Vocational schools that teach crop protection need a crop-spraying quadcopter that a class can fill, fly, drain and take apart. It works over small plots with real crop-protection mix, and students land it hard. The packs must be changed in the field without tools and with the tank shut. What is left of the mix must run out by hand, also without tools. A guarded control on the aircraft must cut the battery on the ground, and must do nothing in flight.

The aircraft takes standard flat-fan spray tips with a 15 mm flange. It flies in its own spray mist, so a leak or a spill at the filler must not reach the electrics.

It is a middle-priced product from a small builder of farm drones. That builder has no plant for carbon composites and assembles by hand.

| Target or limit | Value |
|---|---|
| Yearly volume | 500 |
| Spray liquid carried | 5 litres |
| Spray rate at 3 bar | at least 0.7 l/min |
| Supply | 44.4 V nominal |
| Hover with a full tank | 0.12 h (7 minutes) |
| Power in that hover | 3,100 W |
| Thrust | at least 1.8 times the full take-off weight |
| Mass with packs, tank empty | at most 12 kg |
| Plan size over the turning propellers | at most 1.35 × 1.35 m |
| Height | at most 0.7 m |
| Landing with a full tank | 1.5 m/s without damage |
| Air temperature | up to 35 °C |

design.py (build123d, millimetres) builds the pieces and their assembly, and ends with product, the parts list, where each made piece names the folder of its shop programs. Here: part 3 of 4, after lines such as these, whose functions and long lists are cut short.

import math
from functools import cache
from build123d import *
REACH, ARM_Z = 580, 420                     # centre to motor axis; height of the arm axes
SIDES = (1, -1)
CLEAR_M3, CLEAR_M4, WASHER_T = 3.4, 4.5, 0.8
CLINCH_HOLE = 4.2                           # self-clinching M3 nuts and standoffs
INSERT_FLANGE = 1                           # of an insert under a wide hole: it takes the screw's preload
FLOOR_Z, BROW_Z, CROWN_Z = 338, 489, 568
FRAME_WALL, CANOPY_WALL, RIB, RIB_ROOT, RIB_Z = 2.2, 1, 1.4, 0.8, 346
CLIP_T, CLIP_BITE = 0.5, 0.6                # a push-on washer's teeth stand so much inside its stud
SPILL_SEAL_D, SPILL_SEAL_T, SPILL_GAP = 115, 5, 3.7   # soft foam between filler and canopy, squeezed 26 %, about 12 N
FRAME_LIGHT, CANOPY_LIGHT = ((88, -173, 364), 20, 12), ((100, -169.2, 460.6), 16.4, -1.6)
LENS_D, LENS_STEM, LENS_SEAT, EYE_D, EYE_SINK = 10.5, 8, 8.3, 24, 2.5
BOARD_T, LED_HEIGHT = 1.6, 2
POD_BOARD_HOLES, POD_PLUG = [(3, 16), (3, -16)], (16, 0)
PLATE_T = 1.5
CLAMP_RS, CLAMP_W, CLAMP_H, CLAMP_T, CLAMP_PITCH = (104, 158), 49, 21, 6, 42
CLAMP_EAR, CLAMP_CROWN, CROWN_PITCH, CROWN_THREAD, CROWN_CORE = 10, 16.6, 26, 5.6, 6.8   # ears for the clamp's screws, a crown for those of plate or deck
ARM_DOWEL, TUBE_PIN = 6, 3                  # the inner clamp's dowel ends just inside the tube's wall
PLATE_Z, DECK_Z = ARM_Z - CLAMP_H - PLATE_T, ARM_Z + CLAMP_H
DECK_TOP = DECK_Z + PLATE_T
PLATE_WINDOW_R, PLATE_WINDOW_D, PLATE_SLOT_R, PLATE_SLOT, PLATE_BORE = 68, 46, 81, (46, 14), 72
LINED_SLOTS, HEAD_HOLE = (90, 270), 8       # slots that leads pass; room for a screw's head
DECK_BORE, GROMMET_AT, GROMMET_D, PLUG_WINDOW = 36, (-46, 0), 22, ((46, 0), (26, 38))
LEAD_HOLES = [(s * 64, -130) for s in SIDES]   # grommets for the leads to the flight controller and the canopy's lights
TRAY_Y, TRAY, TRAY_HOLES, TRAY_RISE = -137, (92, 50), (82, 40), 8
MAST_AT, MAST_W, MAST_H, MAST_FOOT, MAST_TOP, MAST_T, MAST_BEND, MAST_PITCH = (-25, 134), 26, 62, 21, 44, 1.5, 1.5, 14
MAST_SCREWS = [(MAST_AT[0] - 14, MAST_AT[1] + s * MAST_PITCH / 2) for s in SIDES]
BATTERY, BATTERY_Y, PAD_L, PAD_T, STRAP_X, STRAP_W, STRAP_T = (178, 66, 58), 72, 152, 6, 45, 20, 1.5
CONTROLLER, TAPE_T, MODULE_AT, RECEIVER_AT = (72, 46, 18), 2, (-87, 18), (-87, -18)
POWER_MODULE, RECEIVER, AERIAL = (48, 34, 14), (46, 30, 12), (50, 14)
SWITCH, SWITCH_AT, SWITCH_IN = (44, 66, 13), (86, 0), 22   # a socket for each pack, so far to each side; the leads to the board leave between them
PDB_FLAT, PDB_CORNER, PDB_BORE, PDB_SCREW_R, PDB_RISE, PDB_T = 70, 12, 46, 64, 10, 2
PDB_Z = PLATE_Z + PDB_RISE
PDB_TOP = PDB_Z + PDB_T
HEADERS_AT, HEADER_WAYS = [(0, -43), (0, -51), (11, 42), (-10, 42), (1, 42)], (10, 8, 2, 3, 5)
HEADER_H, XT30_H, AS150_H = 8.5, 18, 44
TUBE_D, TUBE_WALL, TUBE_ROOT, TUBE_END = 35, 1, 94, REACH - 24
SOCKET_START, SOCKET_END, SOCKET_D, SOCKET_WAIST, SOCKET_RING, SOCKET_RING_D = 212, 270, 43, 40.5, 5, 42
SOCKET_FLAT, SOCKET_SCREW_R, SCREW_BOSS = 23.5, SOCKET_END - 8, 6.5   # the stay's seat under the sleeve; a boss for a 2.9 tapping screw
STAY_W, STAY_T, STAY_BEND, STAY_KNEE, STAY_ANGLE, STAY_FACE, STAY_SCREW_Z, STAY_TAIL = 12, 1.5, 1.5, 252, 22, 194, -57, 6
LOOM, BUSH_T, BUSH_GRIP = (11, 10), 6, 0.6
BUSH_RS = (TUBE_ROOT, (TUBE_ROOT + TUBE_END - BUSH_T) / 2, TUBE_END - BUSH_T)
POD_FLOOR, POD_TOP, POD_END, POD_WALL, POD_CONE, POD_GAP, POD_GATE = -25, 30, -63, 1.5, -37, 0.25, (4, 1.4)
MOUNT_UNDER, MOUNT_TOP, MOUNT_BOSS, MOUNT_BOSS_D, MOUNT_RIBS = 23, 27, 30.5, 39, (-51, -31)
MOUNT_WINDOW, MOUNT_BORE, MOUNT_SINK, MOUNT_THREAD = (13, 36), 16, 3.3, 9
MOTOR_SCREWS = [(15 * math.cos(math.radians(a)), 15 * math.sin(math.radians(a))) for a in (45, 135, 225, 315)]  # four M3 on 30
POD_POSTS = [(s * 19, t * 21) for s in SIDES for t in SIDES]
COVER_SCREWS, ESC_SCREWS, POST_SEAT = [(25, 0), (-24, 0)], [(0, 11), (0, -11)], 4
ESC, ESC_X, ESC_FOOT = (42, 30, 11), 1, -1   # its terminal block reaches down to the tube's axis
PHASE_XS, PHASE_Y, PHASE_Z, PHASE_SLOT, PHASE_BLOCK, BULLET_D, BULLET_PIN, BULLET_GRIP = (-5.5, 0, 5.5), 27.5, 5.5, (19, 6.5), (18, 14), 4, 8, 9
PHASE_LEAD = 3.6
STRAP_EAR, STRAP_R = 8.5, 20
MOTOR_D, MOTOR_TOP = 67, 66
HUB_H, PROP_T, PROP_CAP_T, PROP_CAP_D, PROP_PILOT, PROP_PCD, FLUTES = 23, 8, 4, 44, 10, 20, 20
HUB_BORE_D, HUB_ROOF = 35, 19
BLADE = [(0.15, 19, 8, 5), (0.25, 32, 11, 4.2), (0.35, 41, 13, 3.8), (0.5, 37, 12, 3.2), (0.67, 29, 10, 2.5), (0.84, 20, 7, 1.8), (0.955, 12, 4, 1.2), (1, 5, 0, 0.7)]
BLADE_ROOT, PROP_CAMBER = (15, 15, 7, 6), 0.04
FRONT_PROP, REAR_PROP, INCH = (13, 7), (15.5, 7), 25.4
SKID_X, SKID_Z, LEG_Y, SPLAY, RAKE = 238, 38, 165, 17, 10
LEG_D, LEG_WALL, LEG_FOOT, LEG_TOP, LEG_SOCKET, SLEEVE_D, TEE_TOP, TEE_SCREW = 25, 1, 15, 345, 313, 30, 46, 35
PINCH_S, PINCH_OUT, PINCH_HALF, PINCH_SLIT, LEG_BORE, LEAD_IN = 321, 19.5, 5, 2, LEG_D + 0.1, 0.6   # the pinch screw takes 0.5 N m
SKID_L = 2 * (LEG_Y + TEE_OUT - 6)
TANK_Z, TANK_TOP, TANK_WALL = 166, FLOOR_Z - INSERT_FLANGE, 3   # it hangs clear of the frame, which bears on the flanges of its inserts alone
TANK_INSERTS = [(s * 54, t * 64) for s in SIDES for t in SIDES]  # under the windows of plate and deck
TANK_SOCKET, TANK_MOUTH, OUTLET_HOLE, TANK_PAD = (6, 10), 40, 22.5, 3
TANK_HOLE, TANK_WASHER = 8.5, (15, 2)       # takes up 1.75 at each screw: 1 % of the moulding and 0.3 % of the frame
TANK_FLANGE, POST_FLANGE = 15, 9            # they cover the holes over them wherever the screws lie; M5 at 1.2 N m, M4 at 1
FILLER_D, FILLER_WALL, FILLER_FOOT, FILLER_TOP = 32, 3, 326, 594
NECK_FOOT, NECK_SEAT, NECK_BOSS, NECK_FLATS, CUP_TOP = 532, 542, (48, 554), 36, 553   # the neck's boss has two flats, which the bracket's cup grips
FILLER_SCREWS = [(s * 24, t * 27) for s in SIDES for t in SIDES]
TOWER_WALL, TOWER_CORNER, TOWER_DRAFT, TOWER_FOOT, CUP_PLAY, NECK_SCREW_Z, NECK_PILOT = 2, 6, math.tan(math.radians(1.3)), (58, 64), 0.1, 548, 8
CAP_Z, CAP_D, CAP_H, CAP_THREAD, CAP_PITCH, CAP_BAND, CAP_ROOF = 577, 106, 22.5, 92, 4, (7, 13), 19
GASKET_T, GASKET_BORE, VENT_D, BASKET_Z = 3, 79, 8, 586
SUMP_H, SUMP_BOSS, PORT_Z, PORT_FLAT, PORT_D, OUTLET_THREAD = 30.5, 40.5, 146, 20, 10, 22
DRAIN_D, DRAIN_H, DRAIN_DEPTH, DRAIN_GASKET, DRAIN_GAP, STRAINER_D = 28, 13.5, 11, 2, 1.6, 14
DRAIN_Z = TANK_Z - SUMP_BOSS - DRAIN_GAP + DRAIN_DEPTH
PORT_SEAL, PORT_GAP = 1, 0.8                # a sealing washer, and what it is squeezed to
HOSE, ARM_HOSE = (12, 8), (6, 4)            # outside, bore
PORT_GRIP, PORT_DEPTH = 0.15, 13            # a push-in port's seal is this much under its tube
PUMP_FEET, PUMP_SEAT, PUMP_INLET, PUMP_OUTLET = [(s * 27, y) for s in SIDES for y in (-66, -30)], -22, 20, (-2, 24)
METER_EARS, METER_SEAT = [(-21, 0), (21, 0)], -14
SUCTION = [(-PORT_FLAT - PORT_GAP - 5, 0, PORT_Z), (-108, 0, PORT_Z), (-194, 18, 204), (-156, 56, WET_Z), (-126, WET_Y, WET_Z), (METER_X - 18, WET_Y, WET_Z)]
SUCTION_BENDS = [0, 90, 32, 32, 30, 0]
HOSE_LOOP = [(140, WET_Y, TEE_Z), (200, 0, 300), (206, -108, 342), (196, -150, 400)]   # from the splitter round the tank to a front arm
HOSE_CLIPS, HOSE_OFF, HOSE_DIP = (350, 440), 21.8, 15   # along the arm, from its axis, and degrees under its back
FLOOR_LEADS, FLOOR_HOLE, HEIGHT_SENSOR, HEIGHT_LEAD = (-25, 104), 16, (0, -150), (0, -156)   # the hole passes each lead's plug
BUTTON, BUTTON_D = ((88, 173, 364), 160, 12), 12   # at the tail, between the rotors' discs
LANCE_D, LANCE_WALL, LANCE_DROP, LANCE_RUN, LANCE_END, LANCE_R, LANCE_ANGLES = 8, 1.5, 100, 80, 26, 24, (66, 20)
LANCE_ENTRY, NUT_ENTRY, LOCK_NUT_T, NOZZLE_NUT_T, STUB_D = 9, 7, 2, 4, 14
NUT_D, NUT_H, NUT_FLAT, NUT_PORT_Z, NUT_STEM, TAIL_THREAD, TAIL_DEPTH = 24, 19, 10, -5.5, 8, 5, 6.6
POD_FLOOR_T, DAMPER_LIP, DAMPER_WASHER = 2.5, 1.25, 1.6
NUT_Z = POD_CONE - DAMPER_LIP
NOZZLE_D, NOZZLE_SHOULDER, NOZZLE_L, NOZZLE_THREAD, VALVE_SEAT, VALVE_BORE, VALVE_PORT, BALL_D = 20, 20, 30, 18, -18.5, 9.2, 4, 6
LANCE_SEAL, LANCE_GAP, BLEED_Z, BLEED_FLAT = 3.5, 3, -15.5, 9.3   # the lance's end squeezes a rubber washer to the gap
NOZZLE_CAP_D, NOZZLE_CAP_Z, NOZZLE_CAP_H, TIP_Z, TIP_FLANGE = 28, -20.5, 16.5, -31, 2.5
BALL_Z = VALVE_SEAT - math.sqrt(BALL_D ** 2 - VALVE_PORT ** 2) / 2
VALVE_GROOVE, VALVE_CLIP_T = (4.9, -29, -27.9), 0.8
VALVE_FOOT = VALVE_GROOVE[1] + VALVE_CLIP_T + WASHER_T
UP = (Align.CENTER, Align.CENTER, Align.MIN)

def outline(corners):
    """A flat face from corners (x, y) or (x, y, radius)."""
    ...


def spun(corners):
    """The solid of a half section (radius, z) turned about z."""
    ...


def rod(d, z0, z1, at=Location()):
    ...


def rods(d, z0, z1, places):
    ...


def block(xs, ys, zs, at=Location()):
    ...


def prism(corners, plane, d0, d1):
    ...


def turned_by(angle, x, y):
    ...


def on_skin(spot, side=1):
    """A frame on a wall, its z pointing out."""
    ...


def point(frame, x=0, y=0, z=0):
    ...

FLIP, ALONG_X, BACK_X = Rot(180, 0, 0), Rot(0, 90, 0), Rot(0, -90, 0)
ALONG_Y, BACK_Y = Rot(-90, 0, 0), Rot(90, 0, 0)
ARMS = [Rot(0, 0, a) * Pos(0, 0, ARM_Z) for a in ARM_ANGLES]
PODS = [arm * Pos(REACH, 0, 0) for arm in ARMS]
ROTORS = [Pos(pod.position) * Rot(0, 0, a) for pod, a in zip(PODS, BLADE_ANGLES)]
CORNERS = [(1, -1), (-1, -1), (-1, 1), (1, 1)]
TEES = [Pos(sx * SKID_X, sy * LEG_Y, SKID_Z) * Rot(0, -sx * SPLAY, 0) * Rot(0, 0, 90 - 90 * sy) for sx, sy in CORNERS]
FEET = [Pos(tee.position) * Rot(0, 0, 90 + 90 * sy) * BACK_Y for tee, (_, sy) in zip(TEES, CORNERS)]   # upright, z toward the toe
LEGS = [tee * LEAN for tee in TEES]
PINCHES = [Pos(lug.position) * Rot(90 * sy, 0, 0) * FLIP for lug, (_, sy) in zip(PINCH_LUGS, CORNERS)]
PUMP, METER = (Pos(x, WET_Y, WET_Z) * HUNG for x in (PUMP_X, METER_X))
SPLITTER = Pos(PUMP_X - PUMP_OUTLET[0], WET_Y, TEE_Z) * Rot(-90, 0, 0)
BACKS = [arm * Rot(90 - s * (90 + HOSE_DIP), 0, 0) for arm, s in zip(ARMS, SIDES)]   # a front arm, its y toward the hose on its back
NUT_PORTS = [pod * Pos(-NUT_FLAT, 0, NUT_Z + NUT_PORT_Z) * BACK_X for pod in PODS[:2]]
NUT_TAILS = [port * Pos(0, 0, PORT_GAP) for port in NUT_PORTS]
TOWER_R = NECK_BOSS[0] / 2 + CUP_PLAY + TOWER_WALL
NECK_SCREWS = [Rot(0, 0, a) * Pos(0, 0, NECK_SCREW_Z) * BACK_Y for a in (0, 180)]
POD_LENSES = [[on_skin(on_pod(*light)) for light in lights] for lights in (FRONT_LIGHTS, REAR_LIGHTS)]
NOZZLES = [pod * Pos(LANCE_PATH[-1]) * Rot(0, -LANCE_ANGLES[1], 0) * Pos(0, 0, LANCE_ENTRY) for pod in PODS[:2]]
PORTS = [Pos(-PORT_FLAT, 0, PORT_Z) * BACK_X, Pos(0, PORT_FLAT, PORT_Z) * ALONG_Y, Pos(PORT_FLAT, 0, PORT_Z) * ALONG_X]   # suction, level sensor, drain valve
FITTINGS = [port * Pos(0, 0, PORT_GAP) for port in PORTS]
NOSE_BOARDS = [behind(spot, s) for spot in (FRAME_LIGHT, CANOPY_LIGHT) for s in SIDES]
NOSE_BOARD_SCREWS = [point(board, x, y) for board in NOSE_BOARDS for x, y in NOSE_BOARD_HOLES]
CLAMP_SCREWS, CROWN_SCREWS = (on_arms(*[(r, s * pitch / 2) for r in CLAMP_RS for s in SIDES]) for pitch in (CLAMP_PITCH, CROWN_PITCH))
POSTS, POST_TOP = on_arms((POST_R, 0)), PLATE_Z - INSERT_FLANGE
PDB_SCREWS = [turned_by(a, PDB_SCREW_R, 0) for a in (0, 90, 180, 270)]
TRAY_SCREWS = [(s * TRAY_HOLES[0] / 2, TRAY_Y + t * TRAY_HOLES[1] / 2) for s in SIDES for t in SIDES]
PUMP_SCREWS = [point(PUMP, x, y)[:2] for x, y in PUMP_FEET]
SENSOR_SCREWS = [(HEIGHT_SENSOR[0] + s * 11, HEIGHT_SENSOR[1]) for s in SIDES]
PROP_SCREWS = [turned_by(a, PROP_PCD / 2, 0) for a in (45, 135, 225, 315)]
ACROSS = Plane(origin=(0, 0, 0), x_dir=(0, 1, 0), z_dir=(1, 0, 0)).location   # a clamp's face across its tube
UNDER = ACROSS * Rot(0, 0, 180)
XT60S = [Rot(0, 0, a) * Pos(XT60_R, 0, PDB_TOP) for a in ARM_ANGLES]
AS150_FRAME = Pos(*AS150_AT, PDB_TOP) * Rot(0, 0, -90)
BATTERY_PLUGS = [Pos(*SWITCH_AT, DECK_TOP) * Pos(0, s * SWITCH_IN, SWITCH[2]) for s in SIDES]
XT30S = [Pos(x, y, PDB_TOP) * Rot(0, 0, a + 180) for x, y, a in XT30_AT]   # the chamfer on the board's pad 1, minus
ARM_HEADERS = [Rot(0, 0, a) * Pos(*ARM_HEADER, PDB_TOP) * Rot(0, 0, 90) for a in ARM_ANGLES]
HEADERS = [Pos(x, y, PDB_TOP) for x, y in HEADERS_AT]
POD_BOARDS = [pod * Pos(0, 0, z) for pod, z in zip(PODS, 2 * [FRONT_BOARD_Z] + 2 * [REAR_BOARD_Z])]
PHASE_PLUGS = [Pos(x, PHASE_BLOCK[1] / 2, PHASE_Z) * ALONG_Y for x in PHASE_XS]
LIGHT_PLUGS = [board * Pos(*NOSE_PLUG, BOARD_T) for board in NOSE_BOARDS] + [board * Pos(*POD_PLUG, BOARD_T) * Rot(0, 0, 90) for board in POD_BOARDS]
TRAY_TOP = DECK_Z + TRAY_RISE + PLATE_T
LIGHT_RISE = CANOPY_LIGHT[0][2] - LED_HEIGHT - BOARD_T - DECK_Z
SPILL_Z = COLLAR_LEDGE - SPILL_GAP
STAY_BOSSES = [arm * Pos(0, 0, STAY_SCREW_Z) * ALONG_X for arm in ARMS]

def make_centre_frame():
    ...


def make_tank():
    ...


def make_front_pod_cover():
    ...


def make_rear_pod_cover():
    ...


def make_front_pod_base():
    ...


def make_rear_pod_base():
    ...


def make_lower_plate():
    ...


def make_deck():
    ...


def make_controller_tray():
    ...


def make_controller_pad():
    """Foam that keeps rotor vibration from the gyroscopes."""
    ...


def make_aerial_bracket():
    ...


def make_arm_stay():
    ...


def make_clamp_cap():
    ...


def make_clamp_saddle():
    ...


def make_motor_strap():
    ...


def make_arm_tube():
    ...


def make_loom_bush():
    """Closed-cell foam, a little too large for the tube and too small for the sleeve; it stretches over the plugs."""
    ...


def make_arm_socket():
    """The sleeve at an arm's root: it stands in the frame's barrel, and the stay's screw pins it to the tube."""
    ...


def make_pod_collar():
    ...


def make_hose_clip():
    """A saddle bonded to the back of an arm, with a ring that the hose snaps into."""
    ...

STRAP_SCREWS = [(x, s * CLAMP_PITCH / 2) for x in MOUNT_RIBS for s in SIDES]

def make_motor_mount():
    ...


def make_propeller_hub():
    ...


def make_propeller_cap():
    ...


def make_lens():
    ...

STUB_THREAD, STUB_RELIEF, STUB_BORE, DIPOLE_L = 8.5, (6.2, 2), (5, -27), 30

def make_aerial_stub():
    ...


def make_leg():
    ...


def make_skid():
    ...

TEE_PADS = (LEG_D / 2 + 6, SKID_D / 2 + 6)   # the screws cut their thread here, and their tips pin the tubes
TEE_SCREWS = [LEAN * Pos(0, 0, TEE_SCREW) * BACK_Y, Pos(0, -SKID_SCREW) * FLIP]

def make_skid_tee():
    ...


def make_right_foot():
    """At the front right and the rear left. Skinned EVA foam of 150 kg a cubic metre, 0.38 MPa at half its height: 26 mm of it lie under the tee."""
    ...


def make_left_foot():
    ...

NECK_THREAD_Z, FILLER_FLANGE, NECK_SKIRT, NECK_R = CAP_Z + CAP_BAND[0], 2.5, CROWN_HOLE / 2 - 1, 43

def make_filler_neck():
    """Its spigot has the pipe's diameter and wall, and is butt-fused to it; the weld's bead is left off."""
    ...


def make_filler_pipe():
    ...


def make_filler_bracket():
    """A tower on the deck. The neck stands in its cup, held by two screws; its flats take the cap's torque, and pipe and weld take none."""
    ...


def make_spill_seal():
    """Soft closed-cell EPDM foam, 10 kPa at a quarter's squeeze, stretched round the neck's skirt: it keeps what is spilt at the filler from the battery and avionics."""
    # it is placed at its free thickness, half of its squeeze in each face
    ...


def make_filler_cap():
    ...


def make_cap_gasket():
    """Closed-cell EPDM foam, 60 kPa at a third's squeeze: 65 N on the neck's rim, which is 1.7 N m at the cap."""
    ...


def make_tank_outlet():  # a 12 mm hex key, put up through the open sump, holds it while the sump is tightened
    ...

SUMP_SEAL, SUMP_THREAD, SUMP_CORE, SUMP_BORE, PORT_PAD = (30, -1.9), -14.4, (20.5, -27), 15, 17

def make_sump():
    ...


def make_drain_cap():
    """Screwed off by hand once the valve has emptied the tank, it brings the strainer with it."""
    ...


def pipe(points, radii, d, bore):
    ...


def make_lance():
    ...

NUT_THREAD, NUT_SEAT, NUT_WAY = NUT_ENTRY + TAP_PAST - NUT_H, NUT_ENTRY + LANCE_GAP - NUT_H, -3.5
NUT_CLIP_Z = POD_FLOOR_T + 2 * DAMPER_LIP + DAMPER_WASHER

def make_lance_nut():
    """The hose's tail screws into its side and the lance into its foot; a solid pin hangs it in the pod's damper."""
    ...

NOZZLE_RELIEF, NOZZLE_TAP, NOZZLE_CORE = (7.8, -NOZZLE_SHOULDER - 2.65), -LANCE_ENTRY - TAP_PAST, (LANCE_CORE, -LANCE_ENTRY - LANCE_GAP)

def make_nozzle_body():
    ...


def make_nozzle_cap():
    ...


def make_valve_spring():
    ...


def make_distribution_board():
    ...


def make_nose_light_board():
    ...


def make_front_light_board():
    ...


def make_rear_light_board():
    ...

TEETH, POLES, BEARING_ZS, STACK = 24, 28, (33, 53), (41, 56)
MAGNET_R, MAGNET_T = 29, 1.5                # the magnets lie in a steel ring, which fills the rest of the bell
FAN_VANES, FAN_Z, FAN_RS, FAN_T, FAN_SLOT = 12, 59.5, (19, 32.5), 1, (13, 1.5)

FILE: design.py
def make_motor_base():
    with BuildPart() as part:
        add(spun([(7.5, MOUNT_BOSS), (MOTOR_D / 2, MOUNT_BOSS), (MOTOR_D / 2, 34.4), (32, 34.4), (32, 32), (19, 32), (19, 36.5), (11, 36.5), (11, STACK[0]), (9.5, STACK[0]),
                  (9.5, 58), (7.5, 58), (7.5, 53), (6.5, 53), (6.5, 38), (7.5, 38)]))
        add(rods(3, 30, 37, MOTOR_SCREWS), mode=Mode.SUBTRACT)
    return part.part


def make_motor_core():
    with BuildPart() as part:
        with BuildSketch(Plane.XY.offset(STACK[0])):
            Circle(17.5)
            with PolarLocations(22, TEETH):
                Rectangle(10.4, 2.2)
            with PolarLocations(27.7, TEETH):
                Rectangle(1.4, 5.6)
            Circle(9.5, mode=Mode.SUBTRACT)
            with PolarLocations(13.2, 10):
                Circle(2.6, mode=Mode.SUBTRACT)
        extrude(amount=STACK[1] - STACK[0])
    return part.part


def make_motor_winding():
    with BuildPart() as part:
        with BuildSketch(Plane.XY.offset(STACK[0] - 2.5)):
            with PolarLocations(22.3, TEETH):
                add(outline([(-4.5, -2.1), (4.5, -3.2), (4.5, 3.2), (-4.5, 2.1)]))
        extrude(amount=STACK[1] - STACK[0] + 5)
        add(spun([(18.5, STACK[0] - 4), (23, STACK[0] - 4), (23, STACK[0] - 2.5), (18.5, STACK[0] - 2.5)]))
        with BuildSketch(Plane.XY.offset(STACK[0])):
            with PolarLocations(22, TEETH):
                Rectangle(12, 2.2)
        extrude(amount=STACK[1] - STACK[0], mode=Mode.SUBTRACT)
    return part.part


def make_motor_bearing():
    """696 ZZ."""
    return spun([(3, 0), (4.4, 0), (4.4, 0.3), (6.3, 0.3), (6.3, 0), (7.5, 0), (7.5, 5), (6.3, 5), (6.3, 4.7), (4.4, 4.7), (4.4, 5), (3, 5)])


def make_motor_bell():
    r = HUB_BORE_D / 2 - 0.03
    with BuildPart() as part:
        add(spun([(0, 31.2), (2.97, 31.2), (2.97, 32.2), (2.5, 32.2), (2.5, 32.95), (2.97, 32.95), (2.97, 58.05), (4.3, 58.05), (4.3, 60), (14, 60), (18, 63.8), (29, 63.8), (32, 61), (32, 35.4),
                  (MOTOR_D / 2, 35.4), (MOTOR_D / 2, 62.5), (30.5, MOTOR_TOP), (r, MOTOR_TOP), (r, MOTOR_TOP + 1.6), (r - 0.4, MOTOR_TOP + 2), (0, MOTOR_TOP + 2)]))
        add(rods(3, 59, 70, PROP_SCREWS), mode=Mode.SUBTRACT)
        with PolarLocations(0, FAN_VANES):
            add(prism([(FAN_RS[0], FAN_Z), (FAN_RS[1], FAN_Z), (FAN_RS[1], 62), (29.5, MOTOR_TOP - 1), (FAN_RS[0], MOTOR_TOP - 1)], Plane.XZ, -FAN_T / 2, FAN_T / 2))
        with BuildSketch(Plane.XY.offset(FAN_Z)):
            with PolarLocations(FAN_RS[1], FAN_VANES, start_angle=180 / FAN_VANES):
                Rectangle(4, FAN_SLOT[0])
        extrude(amount=FAN_SLOT[1], mode=Mode.SUBTRACT)
    return part.part


def make_motor_magnets():
    with BuildPart() as part:
        with BuildSketch(Plane.XY.offset(STACK[0] - 1)):
            Circle(32)
            Circle(MAGNET_R, mode=Mode.SUBTRACT)
            with PolarLocations(MAGNET_R, POLES):
                Rectangle(2 * MAGNET_T, 1.2, mode=Mode.SUBTRACT)
        extrude(amount=STACK[1] - STACK[0] + 2)
    return part.part


def make_motor_clip():
    return ring(5, 8.6, 32.25, 32.95)


def aerofoil(lead, r, chord, ahead, thick):
    """A blade's section at radius r, for a rotor that turns anticlockwise."""
    share = min(1, (r - BLADE_ROOT[0]) / 25)
    pitch, camber = math.atan(lead / (2 * math.pi * max(r, 48))) * share, PROP_CAMBER * chord * share
    along, up, nose = Vector(0, -math.cos(pitch), -math.sin(pitch)), Vector(0, -math.sin(pitch), math.cos(pitch)), Vector(r, 0, PROP_T / 2 + r / 90)
    shape = [(1, 0.06), (0.7, 0.42), (0.35, 0.62), (0.1, 0.42), (0, 0), (0.1, -0.3), (0.35, -0.36), (0.7, -0.2), (1, -0.06)]
    points = [nose + along * (chord * u - ahead) + up * (thick * v + 4 * camber * u * (1 - u)) for u, v in shape]
    return Wire([Edge.make_spline(points, parameters=list(range(len(points)))), Edge.make_line(points[-1], points[0])])


@cache
def propeller(d, pitch):
    """It turns anticlockwise; its boss and roots are faced flat under the cap."""
    blade = Solid.make_loft([aerofoil(pitch * INCH, *row) for row in [BLADE_ROOT, *[(share * d * INCH / 2, *section) for share, *section in BLADE]]])
    with BuildPart() as part:
        Cylinder(17, PROP_T, align=UP)
        add([blade, Rot(0, 0, 180) * blade], clean=False)
        add([rod(PROP_PILOT, -1, 9), *rods(3.2, -1, 9, PROP_SCREWS), rod(PROP_CAP_D + 1, PROP_T, PROP_T + 1)], mode=Mode.SUBTRACT, clean=False)
    return part.part


def propeller_cw(d, pitch):
    return mirror(propeller(d, pitch), Plane.XZ)


# ---------------------------------------------------------------- bought: electrics
def ring(bore, d, z0, z1):
    return spun([(bore / 2, z0), (d / 2, z0), (d / 2, z1), (bore / 2, z1)])


def case(length, width, height, corner=3):
    with BuildPart() as part:
        with BuildSketch():
            RectangleRounded(length, width, corner)
        extrude(amount=height)
        chamfer(part.edges().group_by(Axis.Z)[-1], corner / 3)
    return part.part


def make_speed_controller():
    with BuildPart() as part:
        with BuildSketch():
            RectangleRounded(*ESC[:2], 2)
            with Locations([(x - ESC_X, y) for x, y in ESC_SCREWS]):
                Circle(1.6, mode=Mode.SUBTRACT)
        extrude(amount=-ESC[2])
        z = PHASE_Z - MOUNT_UNDER
        add(block((-ESC_X - PHASE_BLOCK[0] / 2, PHASE_BLOCK[0] / 2 - ESC_X), (-PHASE_BLOCK[1] / 2, PHASE_BLOCK[1] / 2), (ESC_FOOT - MOUNT_UNDER, -ESC[2])))
        add([rod(BULLET_D - 0.03, PHASE_BLOCK[1] / 2 - BULLET_PIN - 0.5, PHASE_BLOCK[1], Pos(x - ESC_X, 0, z) * ALONG_Y) for x in PHASE_XS], mode=Mode.SUBTRACT)
    return part.part


def make_phase_plug():
    r = BULLET_D / 2
    return spun([(0, -BULLET_PIN), (r - 0.5, -BULLET_PIN), (r, 0.5 - BULLET_PIN), (r, 0), (2.5, 0), (2.5, BULLET_GRIP, 0.6), (0, BULLET_GRIP)])


def make_phase_bung():
    """It fills the slot in a pod's cover, flush with its top, and grips the motor's leads; its holes stretch over their plugs."""
    under = POD_TOP - POD_WALL

    def slab(grown, z0, z1):
        return prism([(i * (PHASE_SLOT[0] / 2 + grown), PHASE_Y + k * (PHASE_SLOT[1] / 2 + grown), 3) for i, k in CORNERS], Plane.XY, z0, z1)

    with BuildPart() as part:
        add([slab(0.1, under, POD_TOP), slab(1.3, under - 1.2, under)])
        add(rods(PHASE_LEAD - 0.1, under - 2, POD_TOP + 1, [(x, PHASE_Y) for x in PHASE_XS]), mode=Mode.SUBTRACT)
    return part.part


def make_power_switch():
    with BuildPart() as part:
        add([case(*SWITCH), *[Pos(0, s * SWITCH_IN, SWITCH[2]) * xt_socket(*AS150) for s in SIDES]])
        add(block((-SWITCH[0], 1.5 - SWITCH[0] / 2), (9, 15), (4, 9)), mode=Mode.SUBTRACT)  # socket of the button's lead
    return part.part


def make_flight_controller():
    with BuildPart() as part:
        add(case(*CONTROLLER))
        add([block((s * (CONTROLLER[0] / 2 - 1.5), s * 40), (-17, 17), (5, 13)) for s in SIDES], mode=Mode.SUBTRACT)  # rows of sockets
        add(prism([(0, -14), (6, -4), (-6, -4)], Plane.XY, CONTROLLER[2] - 0.4, CONTROLLER[2] + 1), mode=Mode.SUBTRACT)  # points forward
    return part.part


def make_satellite_receiver():
    return spun([(0, 0), (AERIAL[0] / 2, 0, 1), (AERIAL[0] / 2, AERIAL[1], 6), (0, AERIAL[1])])


def make_battery_strap():
    w, h = BATTERY[1], BATTERY[2] + PAD_T + PLATE_T
    with BuildPart() as part:
        with BuildSketch(Plane.YZ):
            RectangleRounded(w + 2 * STRAP_T, h + 2 * STRAP_T, 2, align=(Align.CENTER, Align.MIN))
            with Locations((0, STRAP_T)):
                RectangleRounded(w, h, 0.5, align=(Align.CENTER, Align.MIN), mode=Mode.SUBTRACT)
        extrude(amount=STRAP_W / 2, both=True)
        add(block((-12, 12), (-8, 8), (h + STRAP_T + 0.5, h + 2 * STRAP_T + 3)))
    return part.part


def keyed(width, depth):
    """The outline of an XT plug, chamfered on its minus side."""
    c = depth / 3
    return [(-width / 2, -depth / 2), (width / 2 - c, -depth / 2), (width / 2, c - depth / 2), (width / 2, depth / 2 - c), (width / 2 - c, depth / 2), (-width / 2, depth / 2)]


def xt_socket(width, depth, length, nose, plane=Plane.XY, start=0):
    """A body with a keyed nose, along the plane's z."""
    with BuildPart() as part:
        add([prism(keyed(width, depth), plane, start, length - nose), prism(keyed(width - 1.6, depth - 1.6), plane, length - nose, length)])
    return part.part


def xt_plug(width, depth, length, nose, end, plane=Plane.XY):
    with BuildPart() as part:
        add(prism(keyed(width, depth), plane, length - nose, end))
        add(prism(keyed(width - 1.66, depth - 1.66), plane, length - nose, length), mode=Mode.SUBTRACT)
    return part.part


XT60, XT60_PLANE, XT60_END = (15.6, 8.2, 15.4, 8), Plane((0, 0, 4.1), x_dir=(0, -1, 0), z_dir=(1, 0, 0)), 27   # minus is on the arm's -y side
AS150, XT30 = (29, 13, 24, 10), (10.2, 5.2, 11, 5)


def header(ways):
    """A JST PH header with its plug in."""
    with BuildPart() as part:
        Box(2 * ways + 2, 4.5, 6, align=UP)
        Box(2 * ways + 1, 3.4, HEADER_H, align=UP)
    return part.part


def grommet(hole, bore, lip, t):
    r = hole / 2
    return spun([(bore / 2, -1.5), (r + lip, -1.5, 0.7), (r + lip, 0), (r, 0), (r, t), (r + lip, t), (r + lip, t + 1.5, 0.7), (bore / 2, t + 1.5)])


def edge_strip(width, length, radius):
    """A U of rubber round the edge of a window in plate or deck."""
    with BuildPart() as part:
        for z, height, more in ((-1, 1, 1.5), (0, PLATE_T, 0), (PLATE_T, 1, 1.5)):
            with BuildSketch(Plane.XY.offset(z)):
                RectangleRounded(width + 2 * more, length + 2 * more, radius + more)
                RectangleRounded(width - 2, length - 2, radius - 1, mode=Mode.SUBTRACT)
            extrude(amount=height)
    return part.part


def make_slot_grommet():
    return edge_strip(*PLATE_SLOT[::-1], PLATE_SLOT[1] / 2 - 0.01)


def make_window_grommet():
    return edge_strip(*PLUG_WINDOW[1], 6)


def make_height_sensor():
    with BuildPart() as part:
        add(FLIP * case(32, 20, 14, 4))
        add(rods(10, -15, -13.2, [(-7, 0), (7, 0)]) + rods(3, -6, 1, [(x - HEIGHT_SENSOR[0], 0) for x, _ in SENSOR_SCREWS]), mode=Mode.SUBTRACT)
    return part.part


def make_safety_button():
    """Its plunger lies sunk in a guard ring."""
    with BuildPart() as part:
        add([rod(BUTTON_D, -12, 0), rod(BUTTON_D - 2, -20, -12), rod(5, -24, -20),
             spun([(0, 0), (8, 0), (8, 4, 1), (5.8, 4), (5.3, 1), (4.8, 1), (4.8, 2, 0.6), (0, 2)])])
    return part.part


def make_level_sensor():
    with BuildPart() as part:
        add([spun([(0, -11.4), (2, -10.8), (2, -9), (PORT_D / 2, -9), (PORT_D / 2, 0), (5.5, 0), (5.5, 16, 1), (0, 16)]), hexagon(14, 0, 5)])
    return part.part


# ---------------------------------------------------------------- bought: spray system
BYPASS, BYPASS_SEAT = Pos(0, 6, 3) * BACK_X, (8, 30)


def make_pump_case():
    """Inlet in the head's end, outlet on its top; on its side the bypass valve's seat, which lies between the two."""
    outlet = Pos(0, PUMP_OUTLET[0])
    with BuildPart() as part:
        with BuildSketch(Plane.XZ.offset(-16)):
            RectangleRounded(46, 42, 9)
        extrude(amount=36)
        add([ALONG_Y * spun([(0, -84), (19.5, -84, 3), (19.5, -38), (20.5, -38), (20.5, -20), (0, -20)]), rod(19, 0, PUMP_INLET + 14, ALONG_Y), rod(19, 0, PUMP_OUTLET[1] + 14, outlet),
             rod(16, 0, BYPASS_SEAT[1], BYPASS), prism([(sx * 33, -48 + sy * 24, 5) for sx, sy in CORNERS], Plane.XY, PUMP_SEAT, PUMP_SEAT + 2.5), block((-9, 9), (-72, -24), (PUMP_SEAT, -15))])
        add([ALONG_Y * spun([(0, -82), (3, -82), (3, -76), (12.5, -76), (12.5, -44), (3, -44), (3, -38), (17, -38), (17, -21), (0, -21)]), rod(7, -7, 40, ALONG_Y), rod(7, -2, 40, outlet),
             rod(PORT_D, BYPASS_SEAT[0], BYPASS_SEAT[1] + 1, BYPASS), *rods(CLEAR_M4, -30, -18, PUMP_FEET)], mode=Mode.SUBTRACT)
        add([rod(HOSE[0] - PORT_GRIP, PUMP_INLET, 40, ALONG_Y), rod(HOSE[0] - PORT_GRIP, PUMP_OUTLET[1], 40, outlet)], mode=Mode.SUBTRACT)
    return part.part


def make_pump_bypass():
    """A sprung poppet in a cartridge: at 4 bar it lets the pump's whole flow back to its inlet; its inside is left out."""
    with BuildPart() as part:
        add([rod(PORT_D, BYPASS_SEAT[0] + 2, BYPASS_SEAT[1]), hexagon(13, BYPASS_SEAT[1], 34), rod(7, 34, 38)])
    return part.part


def make_pump_rotor():
    """Magnet, shaft and the skewed plate that strokes the three pistons."""
    with BuildPart() as part:
        add([ALONG_Y * spun([(0, -81.9), (2.96, -81.9), (2.96, -75), (12, -75), (12, -45), (2.96, -45), (2.96, -37.9), (6, -37.9), (6, -29), (0, -29)]),
             rod(30, -2, 2, Pos(0, -28, 0) * Rot(6, 0, 0) * ALONG_Y)])
    return part.part


def make_flow_meter():
    with BuildPart() as part:
        with BuildSketch(Plane.XY.offset(METER_SEAT)):
            SlotOverall(50, 8)
        extrude(amount=2.5)
        add([spun([(0, METER_SEAT), (16, METER_SEAT), (16, 13, 2), (0, 13)]), rod(19, -32, 32, ALONG_Y)])
        add([rod(7, -33, 33, ALONG_Y), rod(24, -6, 6), *rods(3.2, -20, 0, METER_EARS)], mode=Mode.SUBTRACT)
        add([rod(HOSE[0] - PORT_GRIP, s * 18, s * 33, ALONG_Y) for s in SIDES], mode=Mode.SUBTRACT)
    return part.part


def make_splitter():
    with BuildPart() as part:
        add([rod(13, -24, 24, ALONG_X), rod(19, 9, 32, BACK_Y), rod(12, 0, 9, BACK_Y)])
        add([rod(4.4, -25, 25, ALONG_X), rod(5.6, -1, 20, BACK_Y)], mode=Mode.SUBTRACT)
        add([rod(HOSE[0] - PORT_GRIP, 18, 33, BACK_Y), *[rod(ARM_HOSE[0] - PORT_GRIP, s * (24 - PORT_DEPTH), s * 25, ALONG_X) for s in SIDES]], mode=Mode.SUBTRACT)
    return part.part


def make_lance_tail():
    with BuildPart() as part:
        add([spun([(1.3, -5), (TAIL_THREAD / 2, -5), (TAIL_THREAD / 2, 0), (2, 0), (2, 8), (2.3, 8), (1.8, 12), (1.3, 12)]), hexagon(7, 0, 3) - rod(2.6, -1, 4)])
    return part.part


def make_hose_tail():
    barbs = [corner for z in (11, 18) for corner in ((4, z), (4.4, z), (4, z + 4))]
    with BuildPart() as part:
        add([spun([(2.8, -8), (PORT_D / 2, -8), (PORT_D / 2, 0), (4, 0), *barbs, (4, 25), (3.5, 27), (2.8, 27)]), hexagon(14, 0, 5) - rod(5.6, -1, 6)])
    return part.part


def make_drain_valve():
    """A quarter-turn ball valve with a hose tail, drawn shut: its wing stands across the flow. Its inside is left out."""
    barbs = [corner for z in (28, 35) for corner in ((4, z), (4.4, z), (4, z + 4))]
    with BuildPart() as part:
        add([spun([(0, -8), (PORT_D / 2, -8), (PORT_D / 2, 5), (9, 5), (9, 22, 1), (4, 22), *barbs, (4, 42), (3.5, 44), (0, 44)]), hexagon(14, 0, 6),
             rod(5, 7, 14, Pos(0, 0, 14) * BACK_Y), block((-9, 9), (-16, -12.5), (11.5, 16.5))])
        add([rod(5.6, -9, 6), rod(5.6, 24, 45)], mode=Mode.SUBTRACT)
    return part.part


def arm_hose(k):
    """From the splitter in a loop to front arm k, along its back, and in a second loop to the lance nut."""
    s = SIDES[k]
    way = [point(SPLITTER, s * (24 - PORT_DEPTH)), *[(s * x, y, z) for x, y, z in HOSE_LOOP], point(BACKS[k], SOCKET_END + 20, HOSE_OFF + 7), point(BACKS[k], HOSE_CLIPS[0] - 20, HOSE_OFF),
           point(BACKS[k], HOSE_CLIPS[1] + 20, HOSE_OFF), point(PODS[k], -92, s * 13, -26), point(NUT_TAILS[k], z=42), point(NUT_TAILS[k], z=3)]
    return pipe(way, [0, 60, 120, 60, 30, 40, 40, 30, 40, 40, 0], *ARM_HOSE)


LINK_HOSE = [point(METER, 0, -18), point(PUMP, 0, PUMP_INLET)]
PRESSURE_HOSE = [point(PUMP, 0, *PUMP_OUTLET), point(SPLITTER, 0, -18)]
DRAIN_HOSE = [point(FITTINGS[2], z=23), (104, 0, PORT_Z), (104, 0, 62)]   # it ends over a flat tray between the skids


def make_spray_tip():
    """Flat fan tip with the usual 15 mm flange; a spanner on its flats aims the fan while the cap is tightened."""
    with BuildPart() as part:
        add(spun([(2.3, 0), (7.5, 0), (7.5, -TIP_FLANGE), (6.15, -TIP_FLANGE), (6.15, -14), (4.5, -17), (0.6, -17), (0.6, -14), (2.3, -12)]))
        add([prism([(-1.6, -17.5), (1.6, -17.5), (0, -14.5)], Plane.YZ, -7, 7), *[block((-7, 7), (s * 5.5, s * 7), (-18, -10)) for s in SIDES]], mode=Mode.SUBTRACT)
    return part.part


def make_bleed_screw():
    """Its wings stand out far enough to turn past the nozzle's cap."""
    with BuildPart() as part:
        add([spun([(0, -8), (1.15, -8), (1.5, -7.6), (1.5, 0), (3.5, 0), (3, 8, 1), (0, 8)]),
             prism([(-8, 5, 1), (8, 5, 1), (8, 10.5, 3.5), (-8, 10.5, 3.5)], Plane.XZ, -1.5, 1.5)])
    return part.part


def sieve(corners, radius, z0, z1, slots):
    with BuildPart() as part:
        add(spun(corners))
        with BuildSketch(Plane.XY.offset(z0)):
            with PolarLocations(radius, slots):
                Rectangle(radius, radius / 4)
        extrude(amount=z1 - z0, mode=Mode.SUBTRACT)
    return part.part


def make_filler_basket():
    return sieve([(0, -20), (26, -20), (36, 0), (40.2, 0), (40.2, 1.5), (35.2, 1.5), (25.3, -19), (0, -19)], 28, -17, -4, 12)


def make_outlet_strainer():
    """A thimble that stands in the drain cap's gasket, its mouth in the tank's outlet: the dirt stays inside it."""
    r, height = STRAINER_D / 2, 34
    return sieve([(0, 0), (r, 0), (r, height - 0.6), (r - 0.4, height), (r - 0.9, height), (r - 0.9, 1), (0, 1)], r - 0.5, 15.5, 29.5, 12)


def make_pipe_seal():
    r, out = FILLER_D / 2 - 0.5, TANK_MOUTH / 2 + 0.3
    return spun([(r, 1.5), (r + 1.5, 3), (24, 3, 1), (24, 0), (out, 0), (out, -7), (r, -7)])


def make_breather():
    """A two-way valve: its duckbill lets air in and no spray out, and its rim lifts when the tank warms."""
    r, roof = VENT_D / 2 + 0.2, CAP_ROOF - CAP_H
    with BuildPart() as part:
        add(spun([(0, -11), (3.6, -11), (3.6, -6), (r + 0.5, roof), (r, roof), (r, 0), (6.5, 0), (6.5, 1.6, 1), (2.5, 1.6), (2.5, -6), (0, -9)]))
        add([prism([(s * 4, -6), (s * 0.9, -11), (s * 4, -11)], Plane.XZ, -5, 5) for s in SIDES] + [block((-0.1, 0.1), (-2.5, 2.5), (-12, -6))], mode=Mode.SUBTRACT)
    return part.part


# ---------------------------------------------------------------- standard parts
def hexagon(across, z0, z1):
    return prism([turned_by(60 * k, across / math.sqrt(3), 0) for k in range(6)], Plane.XY, z0, z1)


def screw(head, d, length, key, top):
    tip = 0.12 * d
    with BuildPart() as part:
        add(spun([*head, (d / 2, tip - length), (d / 2 - tip, -length), (0, -length)]))
        add(hexagon(key, top - 0.45 * d, top + 1), mode=Mode.SUBTRACT)
    return part.part


def cap_screw(d, length):
    r = {3: 2.75, 4: 3.5}[d]
    return screw([(0, d), (0.9 * r, d), (r, 0.9 * d), (r, 0), (d / 2, 0)], d, length, {3: 2.5, 4: 3}[d], d)


def button_screw(d, length):
    r, h = 0.95 * d, 0.55 * d
    return screw([(0, h), (0.42 * r, h), (0.9 * r, 0.4 * h), (r, 0.15 * h), (r, 0), (d / 2, 0)], d, length, {3: 2, 4: 2.5, 5: 3}[d], h)


def sunk_screw(d, length):
    return screw([(0, 0), (1.12 * d, 0), (d / 2, -0.62 * d)], d, length, 2, 0)


def tapping_screw(d, length):
    r, h = 0.95 * d, 0.83 * d
    with BuildPart() as part:
        add(spun([(0, h), (0.65 * r, h), (r, 0.58 * h), (r, 0), (d / 2, 0), (d / 2, 0.8 * d - length), (0.1 * d, -length), (0, -length)]))
        with BuildSketch(Plane.XY.offset(h)):
            Rectangle(d, d / 5)
            Rectangle(d / 5, d)
        extrude(amount=-h / 2, mode=Mode.SUBTRACT)
    return part.part


def insert(d, length):
    return ring(d, d + 1, -length, 0)  # its knurl is left off


def flanged_insert(d, length, flange):
    """Its flange lies on the face that it is set into; its knurl is left off."""
    return spun([(d / 2, -length), (d / 2 + 0.5, -length), (d / 2 + 0.5, 0), (flange / 2, 0), (flange / 2, INSERT_FLANGE), (d / 2, INSERT_FLANGE)])


def thin_nut(across, d, height):
    """A hexagon nut, chamfered on both faces."""
    r = across / math.sqrt(3)
    return hexagon(across, 0, height) & spun([(d / 2, 0), (across / 2, 0), (r, 0.2 * height), (r, 0.8 * height), (across / 2, height), (d / 2, height)])


def lock_nut(across, d, height):
    """A hexagon nut with a nylon ring on top."""
    return thin_nut(across, d, 0.64 * height).fuse(ring(d, 0.94 * across, 0.6 * height, height))


def push_on_washer(stud, d):
    return ring(stud - CLIP_BITE, d, -CLIP_T, 0)


def open_ring(bore, d, t, gap):
    """A circlip or an E-clip; its lugs are left off."""
    return ring(bore, d, 0, t) - block((-gap / 2, gap / 2), (0, d), (-1, t + 1))


def dowel(d, length):
    return spun([(0, 0), (d / 2 - 0.3, 0), (d / 2, 0.3), (d / 2, length - 0.3), (d / 2 - 0.3, length), (0, length)])


def make_clinch_nut():
    return spun([(1.5, -0.9), (CLINCH_HOLE / 2, -0.9), (CLINCH_HOLE / 2, 0), (3.15, 0), (3.15, 1.5), (1.5, 1.5)])


def standoff(length):
    return ring(3, CLINCH_HOLE, 0, length)


if __name__ == "__main__":
    def each(piece, frames, *places):
        """Copies of a piece: in each frame, at each place."""
        return [frame * place * piece for frame in frames for place in places or [Location()]]

    def spots(places, z, turn=Location()):
        return [Pos(p[0], p[1], z) * turn for p in places]

    lens, clinch_nut, light_plug = make_lens(), make_clinch_nut(), header(2)
    button_3x6, button_3x8, button_4x8, tapping_29 = button_screw(3, 6), button_screw(3, 8), button_screw(4, 8), tapping_screw(2.9, 9.5)
    cap_3x16, washer_4 = cap_screw(3, 16), ring(4.3, 9, 0, WASHER_T)
    nose_lenses = [on_skin(spot, s) * Pos(0, 0, -sink) for spot, sink in ((FRAME_LIGHT, EYE_SINK), (CANOPY_LIGHT, 0)) for s in SIDES]
    pod_lenses = [[pod * seat for seat in POD_LENSES[k > 1]] for k, pod in enumerate(PODS)]
    green = [nose_lenses[0], nose_lenses[3], pod_lenses[1][0], *pod_lenses[2], *pod_lenses[3]]
    white = [nose_lenses[1], nose_lenses[2], pod_lenses[0][2], pod_lenses[0][1], pod_lenses[1][2]]
    red = [pod_lenses[0][0], pod_lenses[1][1]]
    stay_ends = [boss * Pos(0, 0, STAY_FACE) for boss in STAY_BOSSES]
    lance_seats = [seat for pod, nozzle in zip(PODS, NOZZLES) for seat in (pod * Pos(0, 0, NUT_Z + NUT_SEAT) * FLIP, nozzle * Pos(0, 0, NOZZLE_CORE[1]))]
    prop_z = MOTOR_TOP + HUB_H

    assembly = Compound(children=[
        Location() * make_centre_frame(),  # Centre frame-1
        *each(flanged_insert(4, 6, POST_FLANGE), spots(POSTS, POST_TOP)),  # Post insert
        *each(insert(4, 6), spots(PUMP_SCREWS, FLOOR_Z, FLIP)),  # Pump insert
        *each(lens, green),  # Green lens
        *each(lens, white),  # White lens
        *each(lens, red),  # Red lens
        *each(make_nose_light_board(), NOSE_BOARDS),  # Nose light board
        *each(light_plug, LIGHT_PLUGS),  # Light connector
        *each(tapping_29, [Pos(x, y, z + BOARD_T) for x, y, z in NOSE_BOARD_SCREWS[:4]]),  # Frame light screw
        *each(button_3x6, [Pos(x, y, z + BOARD_T) for x, y, z in NOSE_BOARD_SCREWS[4:]]),  # Deck light screw
        Pos(*HEIGHT_SENSOR, FLOOR_Z) * make_height_sensor(),  # Height sensor-1
        *each(button_3x8, spots(SENSOR_SCREWS, FLOOR_Z + TANK_PAD)),  # Sensor screw
        on_skin(BUTTON) * Pos(0, 0, -EYE_SINK) * make_safety_button(),  # Safety button-1
        on_skin(BUTTON) * Pos(0, 0, -EYE_SINK - FRAME_WALL - 2) * (hexagon(14, 0, 2) - rod(BUTTON_D, -1, 3)),  # Button nut-1

        *each(make_leg(), LEGS, Pos(0, 0, LEG_FOOT)),  # Leg
        *each(cap_screw(4, 16), PINCHES, Pos(0, 0, PINCH_HALF)),  # Pinch screw
        *each(lock_nut(7, 4, 5), PINCHES, Pos(0, 0, -PINCH_HALF) * FLIP),  # Pinch nut
        *each(make_skid_tee(), TEES),  # Skid tee
        *each(tapping_29, LEGS, Pos(0, -TEE_PADS[0], TEE_SCREW) * BACK_Y),  # Leg screw
        *each(make_skid(), TEES[:2], Pos(0, -LEG_Y - SKID_L / 2, 0) * ALONG_Y),  # Skid
        *each(tapping_29, TEES, TEE_SCREWS[1] * Pos(0, 0, TEE_PADS[1])),  # Skid screw
        *each(make_right_foot(), FEET[::2]),  # Right foot
        *each(make_left_foot(), FEET[1::2]),  # Left foot

        Location() * make_tank(),  # Tank-1
        *each(flanged_insert(5, 8, TANK_FLANGE), spots(TANK_INSERTS, TANK_TOP)),  # Tank insert
        *each(ring(5.3, TANK_WASHER[0], 0, TANK_WASHER[1]), spots(TANK_INSERTS, FLOOR_Z + TANK_PAD)),  # Tank washer
        *each(button_screw(5, 12), spots(TANK_INSERTS, FLOOR_Z + TANK_PAD + TANK_WASHER[1])),  # Tank screw
        Pos(0, 0, TANK_Z + TANK_WALL) * make_tank_outlet(),  # Tank outlet-1
        Pos(0, 0, TANK_Z + SUMP_SEAL[1] / 2) * Solid.make_torus(13.75, 1.25),  # Sump seal-1
        Pos(0, 0, TANK_Z) * make_sump(),  # Sump-1
        Pos(0, 0, DRAIN_Z) * make_drain_cap(),  # Drain cap-1
        Pos(0, 0, DRAIN_Z - DRAIN_DEPTH) * ring(13.5, 23, 0, DRAIN_GASKET),  # Drain gasket-1
        Pos(0, 0, DRAIN_Z - DRAIN_DEPTH) * make_outlet_strainer(),  # Outlet strainer-1
        *each(ring(PORT_D, 14, 0, PORT_SEAL), PORTS),  # Port seal
        FITTINGS[0] * make_hose_tail(),  # Hose tail-1
        FITTINGS[0] * ring(HOSE[0] - 0.6, 14, 5, 46),  # Hose ferrule-1
        FITTINGS[1] * make_level_sensor(),  # Level sensor-1
        FITTINGS[2] * make_drain_valve(),  # Drain valve-1
        Location() * pipe(DRAIN_HOSE, 30, *HOSE),  # Drain hose-1
        Pos(*FLOOR_LEADS, FLOOR_Z) * grommet(FLOOR_HOLE, 10, 1.2, FRAME_WALL),  # Floor grommet-1
        Pos(0, 0, TANK_TOP) * make_pipe_seal(),  # Pipe seal-1
        Location() * make_filler_neck(),  # Filler neck-1
        Pos(0, 0, FILLER_FOOT) * make_filler_pipe(),  # Filler pipe-1
        Location() * make_filler_bracket(),  # Filler bracket-1
        *each(tapping_29, NECK_SCREWS, Pos(0, 0, TOWER_R + TOWER_DRAFT * (CUP_TOP - NECK_SCREW_Z + 2))),  # Neck screw
        *each(button_3x8, spots(FILLER_SCREWS, DECK_TOP + FILLER_FLANGE)),  # Filler screw

        Pos(0, 0, SPILL_Z - (SPILL_SEAL_T - SPILL_GAP) / 2) * make_spill_seal(),  # Spill seal-1
        Pos(0, 0, BASKET_Z) * make_filler_basket(),  # Filler basket-1
        Pos(0, 0, CAP_Z) * make_filler_cap(),  # Filler cap-1
        Pos(0, 0, CAP_Z + CAP_ROOF - GASKET_T) * make_cap_gasket(),  # Cap gasket-1
        Pos(0, 0, CAP_Z + CAP_H) * make_breather(),  # Breather-1

        PUMP * make_pump_case(),  # Pump case-1
        PUMP * make_pump_rotor(),  # Pump rotor-1
        PUMP * BYPASS * make_pump_bypass(),  # Pump bypass-1
        *each(button_4x8, [PUMP], *spots(PUMP_FEET, PUMP_SEAT + 2.5)),  # Pump screw
        METER * make_flow_meter(),  # Flow meter-1
        *each(tapping_29, [METER], *spots(METER_EARS, METER_SEAT + 2.5)),  # Fitting screw
        SPLITTER * make_splitter(),  # Splitter-1
        Location() * pipe(SUCTION, SUCTION_BENDS, *HOSE),  # Suction hose-1
        Location() * pipe(LINK_HOSE, 30, *HOSE),  # Link hose-1
        Location() * pipe(PRESSURE_HOSE, 30, *HOSE),  # Pressure hose-1
        Location() * arm_hose(0),  # Right arm hose-1
        Location() * arm_hose(1),  # Left arm hose-1
        *each(make_hose_clip(), BACKS, *[Pos(r, 0, 0) for r in HOSE_CLIPS]),  # Hose clip

        Pos(0, 0, PLATE_Z) * make_lower_plate(),  # Lower plate-1
        *each(make_slot_grommet(), [Rot(0, 0, a) for a in LINED_SLOTS], Pos(PLATE_SLOT_R, 0, PLATE_Z)),  # Slot grommet
        *each(standoff(PDB_RISE), spots(PDB_SCREWS, PLATE_Z)),  # Board standoff
        *each(make_clamp_saddle(), ARMS, *[Pos(r, 0, 0) * UNDER for r in CLAMP_RS]),  # Clamp saddle
        *each(button_3x6, spots(CROWN_SCREWS, PLATE_Z, FLIP)),  # Saddle screw
        *each(washer_4, spots(POSTS, PLATE_Z + PLATE_T)),  # Post washer
        *each(button_4x8, spots(POSTS, PLATE_Z + PLATE_T + WASHER_T)),  # Post screw
        Pos(0, 0, PDB_Z) * make_distribution_board(),  # Distribution board-1
        *each(button_3x6, spots(PDB_SCREWS, PDB_TOP)),  # Board screw
        *each(xt_socket(*XT60, XT60_PLANE, -2.2), XT60S),  # Motor socket
        *each(xt_plug(*XT60, XT60_END, XT60_PLANE), XT60S),  # Motor plug
        *each(xt_socket(*XT30), XT30S),  # Supply socket
        *each(xt_plug(*XT30, XT30_H), XT30S),  # Supply plug
        AS150_FRAME * xt_socket(*AS150),  # Battery socket-1
        AS150_FRAME * xt_plug(*AS150, AS150_H),  # Feed plug-1
        *each(header(4), ARM_HEADERS),  # Arm connector
        HEADERS[0] * header(HEADER_WAYS[0]),  # Signal connector-1
        HEADERS[1] * header(HEADER_WAYS[1]),  # Lamp connector-1
        HEADERS[2] * header(HEADER_WAYS[2]),  # Pump connector-1
        HEADERS[3] * header(HEADER_WAYS[3]),  # Meter connector-1
        HEADERS[4] * header(HEADER_WAYS[4]),  # Level connector-1

        *each(make_arm_socket(), ARMS, Pos(SOCKET_START, 0, 0) * ALONG_X),  # Arm socket
        *each(make_arm_tube(), ARMS, Pos(TUBE_ROOT, 0, 0) * ALONG_X),  # Arm tube
        *each(ring(LOOM[1], LOOM[0], TUBE_ROOT - 1, TUBE_END + 1), ARMS, ALONG_X),  # Loom sleeve
        *each(make_loom_bush(), ARMS, *[Pos(r, 0, 0) * ALONG_X for r in BUSH_RS]),  # Loom bush
        *each(make_clamp_cap(), ARMS, *[Pos(r, 0, 0) * ACROSS for r in CLAMP_RS]),  # Clamp cap
        *each(dowel(TUBE_PIN, ARM_DOWEL), ARMS, Pos(CLAMP_RS[0], 0, CLAMP_H - ARM_DOWEL)),  # Arm dowel
        Pos(0, 0, DECK_Z) * make_deck(),  # Deck-1
        *each(clinch_nut, spots(FILLER_SCREWS + MAST_SCREWS, DECK_Z, FLIP)),  # Deck nut
        *each(standoff(TRAY_RISE), spots(TRAY_SCREWS, DECK_Z)),  # Tray standoff
        *each(standoff(LIGHT_RISE), spots(NOSE_BOARD_SCREWS[4:], DECK_Z)),  # Light standoff
        *each(grommet(GROMMET_D, 18, 2.5, PLATE_T), spots([GROMMET_AT, *LEAD_HOLES], DECK_Z)),  # Grommet
        Pos(*PLUG_WINDOW[0], DECK_Z) * make_window_grommet(),  # Window grommet-1
        *each(cap_3x16, spots(CLAMP_SCREWS, ARM_Z + CLAMP_EAR)),  # Clamp screw
        *each(button_3x6, spots(CROWN_SCREWS, DECK_TOP)),  # Deck screw
        *each(make_arm_stay(), ARMS),  # Arm stay
        *each(tapping_29, ARMS, Pos(SOCKET_SCREW_R, 0, -SOCKET_FLAT - STAY_T) * FLIP),  # Socket screw
        *each(tapping_29, stay_ends, Pos(0, 0, STAY_T)),  # Stay screw

        *each(make_pod_collar(), PODS, Pos(POD_END, 0, 0) * ALONG_X),  # Pod collar
        *each(make_motor_mount(), PODS),  # Motor mount
        *each(dowel(TUBE_PIN, 10), PODS, Pos(MOUNT_RIBS[0], 0, 15.5)),  # Mount dowel
        *each(make_motor_strap(), PODS, *[Pos(x, 0, 0) * UNDER for x in MOUNT_RIBS]),  # Motor strap
        *each(cap_3x16, PODS, *spots(STRAP_SCREWS, -STRAP_EAR, FLIP)),  # Strap screw
        *each(make_front_pod_cover(), PODS[:2]),  # Front pod cover
        *each(make_rear_pod_cover(), PODS[2:]),  # Rear pod cover
        *each(sunk_screw(3, 8), PODS, *spots(COVER_SCREWS, POD_TOP)),  # Cover screw
        *each(make_phase_bung(), PODS),  # Phase bung
        *each(make_motor_base(), PODS),  # Motor base
        *each(make_motor_core(), PODS),  # Motor core
        *each(make_motor_winding(), PODS),  # Motor winding
        *each(make_motor_bearing(), PODS, *[Pos(0, 0, z) for z in BEARING_ZS]),  # Motor bearing
        *each(make_motor_bell(), ROTORS),  # Motor bell
        *each(make_motor_magnets(), ROTORS),  # Motor magnets
        *each(make_motor_clip(), ROTORS),  # Motor clip
        *each(cap_screw(3, 10), PODS, *spots(MOTOR_SCREWS, MOUNT_UNDER + MOUNT_SINK, FLIP)),  # Motor screw
        *each(make_speed_controller(), PODS, Pos(ESC_X, 0, MOUNT_UNDER)),  # Speed controller
        *each(cap_3x16, PODS, *spots(ESC_SCREWS, MOUNT_UNDER - ESC[2], FLIP)),  # Controller screw
        *each(make_phase_plug(), PODS, *PHASE_PLUGS),  # Phase plug
        *each(make_front_pod_base(), PODS[:2]),  # Front pod base
        *each(make_rear_pod_base(), PODS[2:]),  # Rear pod base
        *each(make_front_light_board(), POD_BOARDS[:2]),  # Front light board
        *each(make_rear_light_board(), POD_BOARDS[2:]),  # Rear light board
        *each(tapping_screw(2.2, 6.5), POD_BOARDS, *spots(POD_BOARD_HOLES, BOARD_T)),  # Pod light screw
        *each(cap_screw(3, 8), PODS, *spots(POD_POSTS, MOUNT_UNDER - POST_SEAT, FLIP)),  # Base screw
        *each(make_aerial_stub(), PODS[2:], Pos(0, 0, POD_CONE)),  # Aerial stub
        *each(dowel(STUB_BORE[0] + 0.4, DIPOLE_L), PODS[2:], Pos(0, 0, POD_CONE + STUB_BORE[1])),  # Aerial
        *each(hexagon(17, 0, 5) - rod(STUB_D, -1, 6), PODS[2:], Pos(0, 0, POD_CONE + 2.5)),  # Stub nut

        *each(make_propeller_hub(), ROTORS, Pos(0, 0, MOTOR_TOP)),  # Propeller hub
        ROTORS[0] * Pos(0, 0, prop_z) * propeller_cw(*FRONT_PROP),  # Front propeller CW-1
        ROTORS[1] * Pos(0, 0, prop_z) * propeller(*FRONT_PROP),  # Front propeller CCW-1
        ROTORS[2] * Pos(0, 0, prop_z) * propeller_cw(*REAR_PROP),  # Rear propeller CW-1
        ROTORS[3] * Pos(0, 0, prop_z) * propeller(*REAR_PROP),  # Rear propeller CCW-1
        *each(make_propeller_cap(), ROTORS, Pos(0, 0, prop_z + PROP_T)),  # Propeller cap
        *each(sunk_screw(3, 40), ROTORS, *spots(PROP_SCREWS, prop_z + PROP_T + PROP_CAP_T)),  # Propeller screw

        *each(grommet(STUB_D + 0.4, NUT_STEM, 1.3, POD_FLOOR_T), PODS[:2], Pos(0, 0, POD_CONE)),  # Lance damper
        *each(make_lance_nut(), PODS[:2], Pos(0, 0, NUT_Z)),  # Lance nut
        *each(ring(8.4, 16, 0, DAMPER_WASHER), PODS[:2], Pos(0, 0, NUT_Z + NUT_CLIP_Z - DAMPER_WASHER)),  # Damper washer
        *each(open_ring(6, 12, 0.7, 5.26), PODS[:2], Pos(0, 0, NUT_Z + NUT_CLIP_Z) * Rot(0, 0, 90)),  # Damper clip
        *each(ring(TAIL_THREAD, 8, 0, PORT_SEAL), NUT_PORTS),  # Tail seal
        *each(make_lance_tail(), NUT_TAILS),  # Lance tail
        *each(ring(ARM_HOSE[0] - 0.3, 7, 3, 8), NUT_TAILS),  # Tail ferrule
        *each(hexagon(11, 0, LOCK_NUT_T) - rod(LANCE_D, -1, 3), PODS[:2], Pos(0, 0, NUT_Z - NUT_H - LOCK_NUT_T)),  # Lance lock nut
        *each(make_lance(), PODS[:2]),  # Lance
        *each(ring(VALVE_PORT, 7, 0, LANCE_SEAL), lance_seats),  # Lance seal
        *each(thin_nut(13, LANCE_D, NOZZLE_NUT_T), NOZZLES),  # Nozzle lock nut
        *each(make_nozzle_body(), NOZZLES),  # Nozzle body
        *each(ring(3.2, 7, 0, 0.5), NOZZLES, Pos(-BLEED_FLAT, 0, BLEED_Z) * BACK_X),  # Bleed washer
        *each(make_bleed_screw(), NOZZLES, Pos(-BLEED_FLAT - 0.5, 0, BLEED_Z) * BACK_X),  # Bleed screw
        *each(Solid.make_sphere(BALL_D / 2), NOZZLES, Pos(0, 0, BALL_Z)),  # Valve ball
        *each(make_valve_spring(), NOZZLES, Pos(0, 0, VALVE_FOOT)),  # Valve spring
        *each(washer_4, NOZZLES, Pos(0, 0, VALVE_FOOT - WASHER_T)),  # Valve washer
        *each(open_ring(7.2, 2 * VALVE_GROOVE[0], VALVE_CLIP_T, 2.5), NOZZLES, Pos(0, 0, VALVE_GROOVE[1])),  # Valve clip
        *each(ring(6, 15, 0, 1.2), NOZZLES, Pos(0, 0, TIP_Z)),  # Tip gasket
        *each(make_spray_tip(), NOZZLES, Pos(0, 0, TIP_Z)),  # Spray tip
        *each(make_nozzle_cap(), NOZZLES, Pos(0, 0, NOZZLE_CAP_Z)),  # Nozzle cap

        Pos(0, TRAY_Y, TRAY_TOP - PLATE_T) * make_controller_tray(),  # Controller tray-1
        *each(button_3x6, spots(TRAY_SCREWS, TRAY_TOP)),  # Tray screw
        Pos(0, TRAY_Y, TRAY_TOP) * make_controller_pad(),  # Controller pad-1
        Pos(0, TRAY_Y, TRAY_TOP + TAPE_T) * make_flight_controller(),  # Flight controller-1
        Pos(*MODULE_AT, DECK_TOP) * case(*POWER_MODULE),  # Power module-1
        Pos(*RECEIVER_AT, DECK_TOP) * case(*RECEIVER),  # Receiver-1
        Pos(*SWITCH_AT, DECK_TOP) * make_power_switch(),  # Power switch-1
        *each(xt_plug(*AS150, AS150_H), BATTERY_PLUGS),  # Battery plug
        Pos(*MAST_AT, DECK_TOP) * make_aerial_bracket(),  # Aerial bracket-1
        *each(button_3x6, spots(MAST_SCREWS, DECK_TOP + MAST_T)),  # Bracket screw
        Pos(0, MAST_AT[1], DECK_TOP + MAST_H) * make_satellite_receiver(),  # Satellite receiver-1
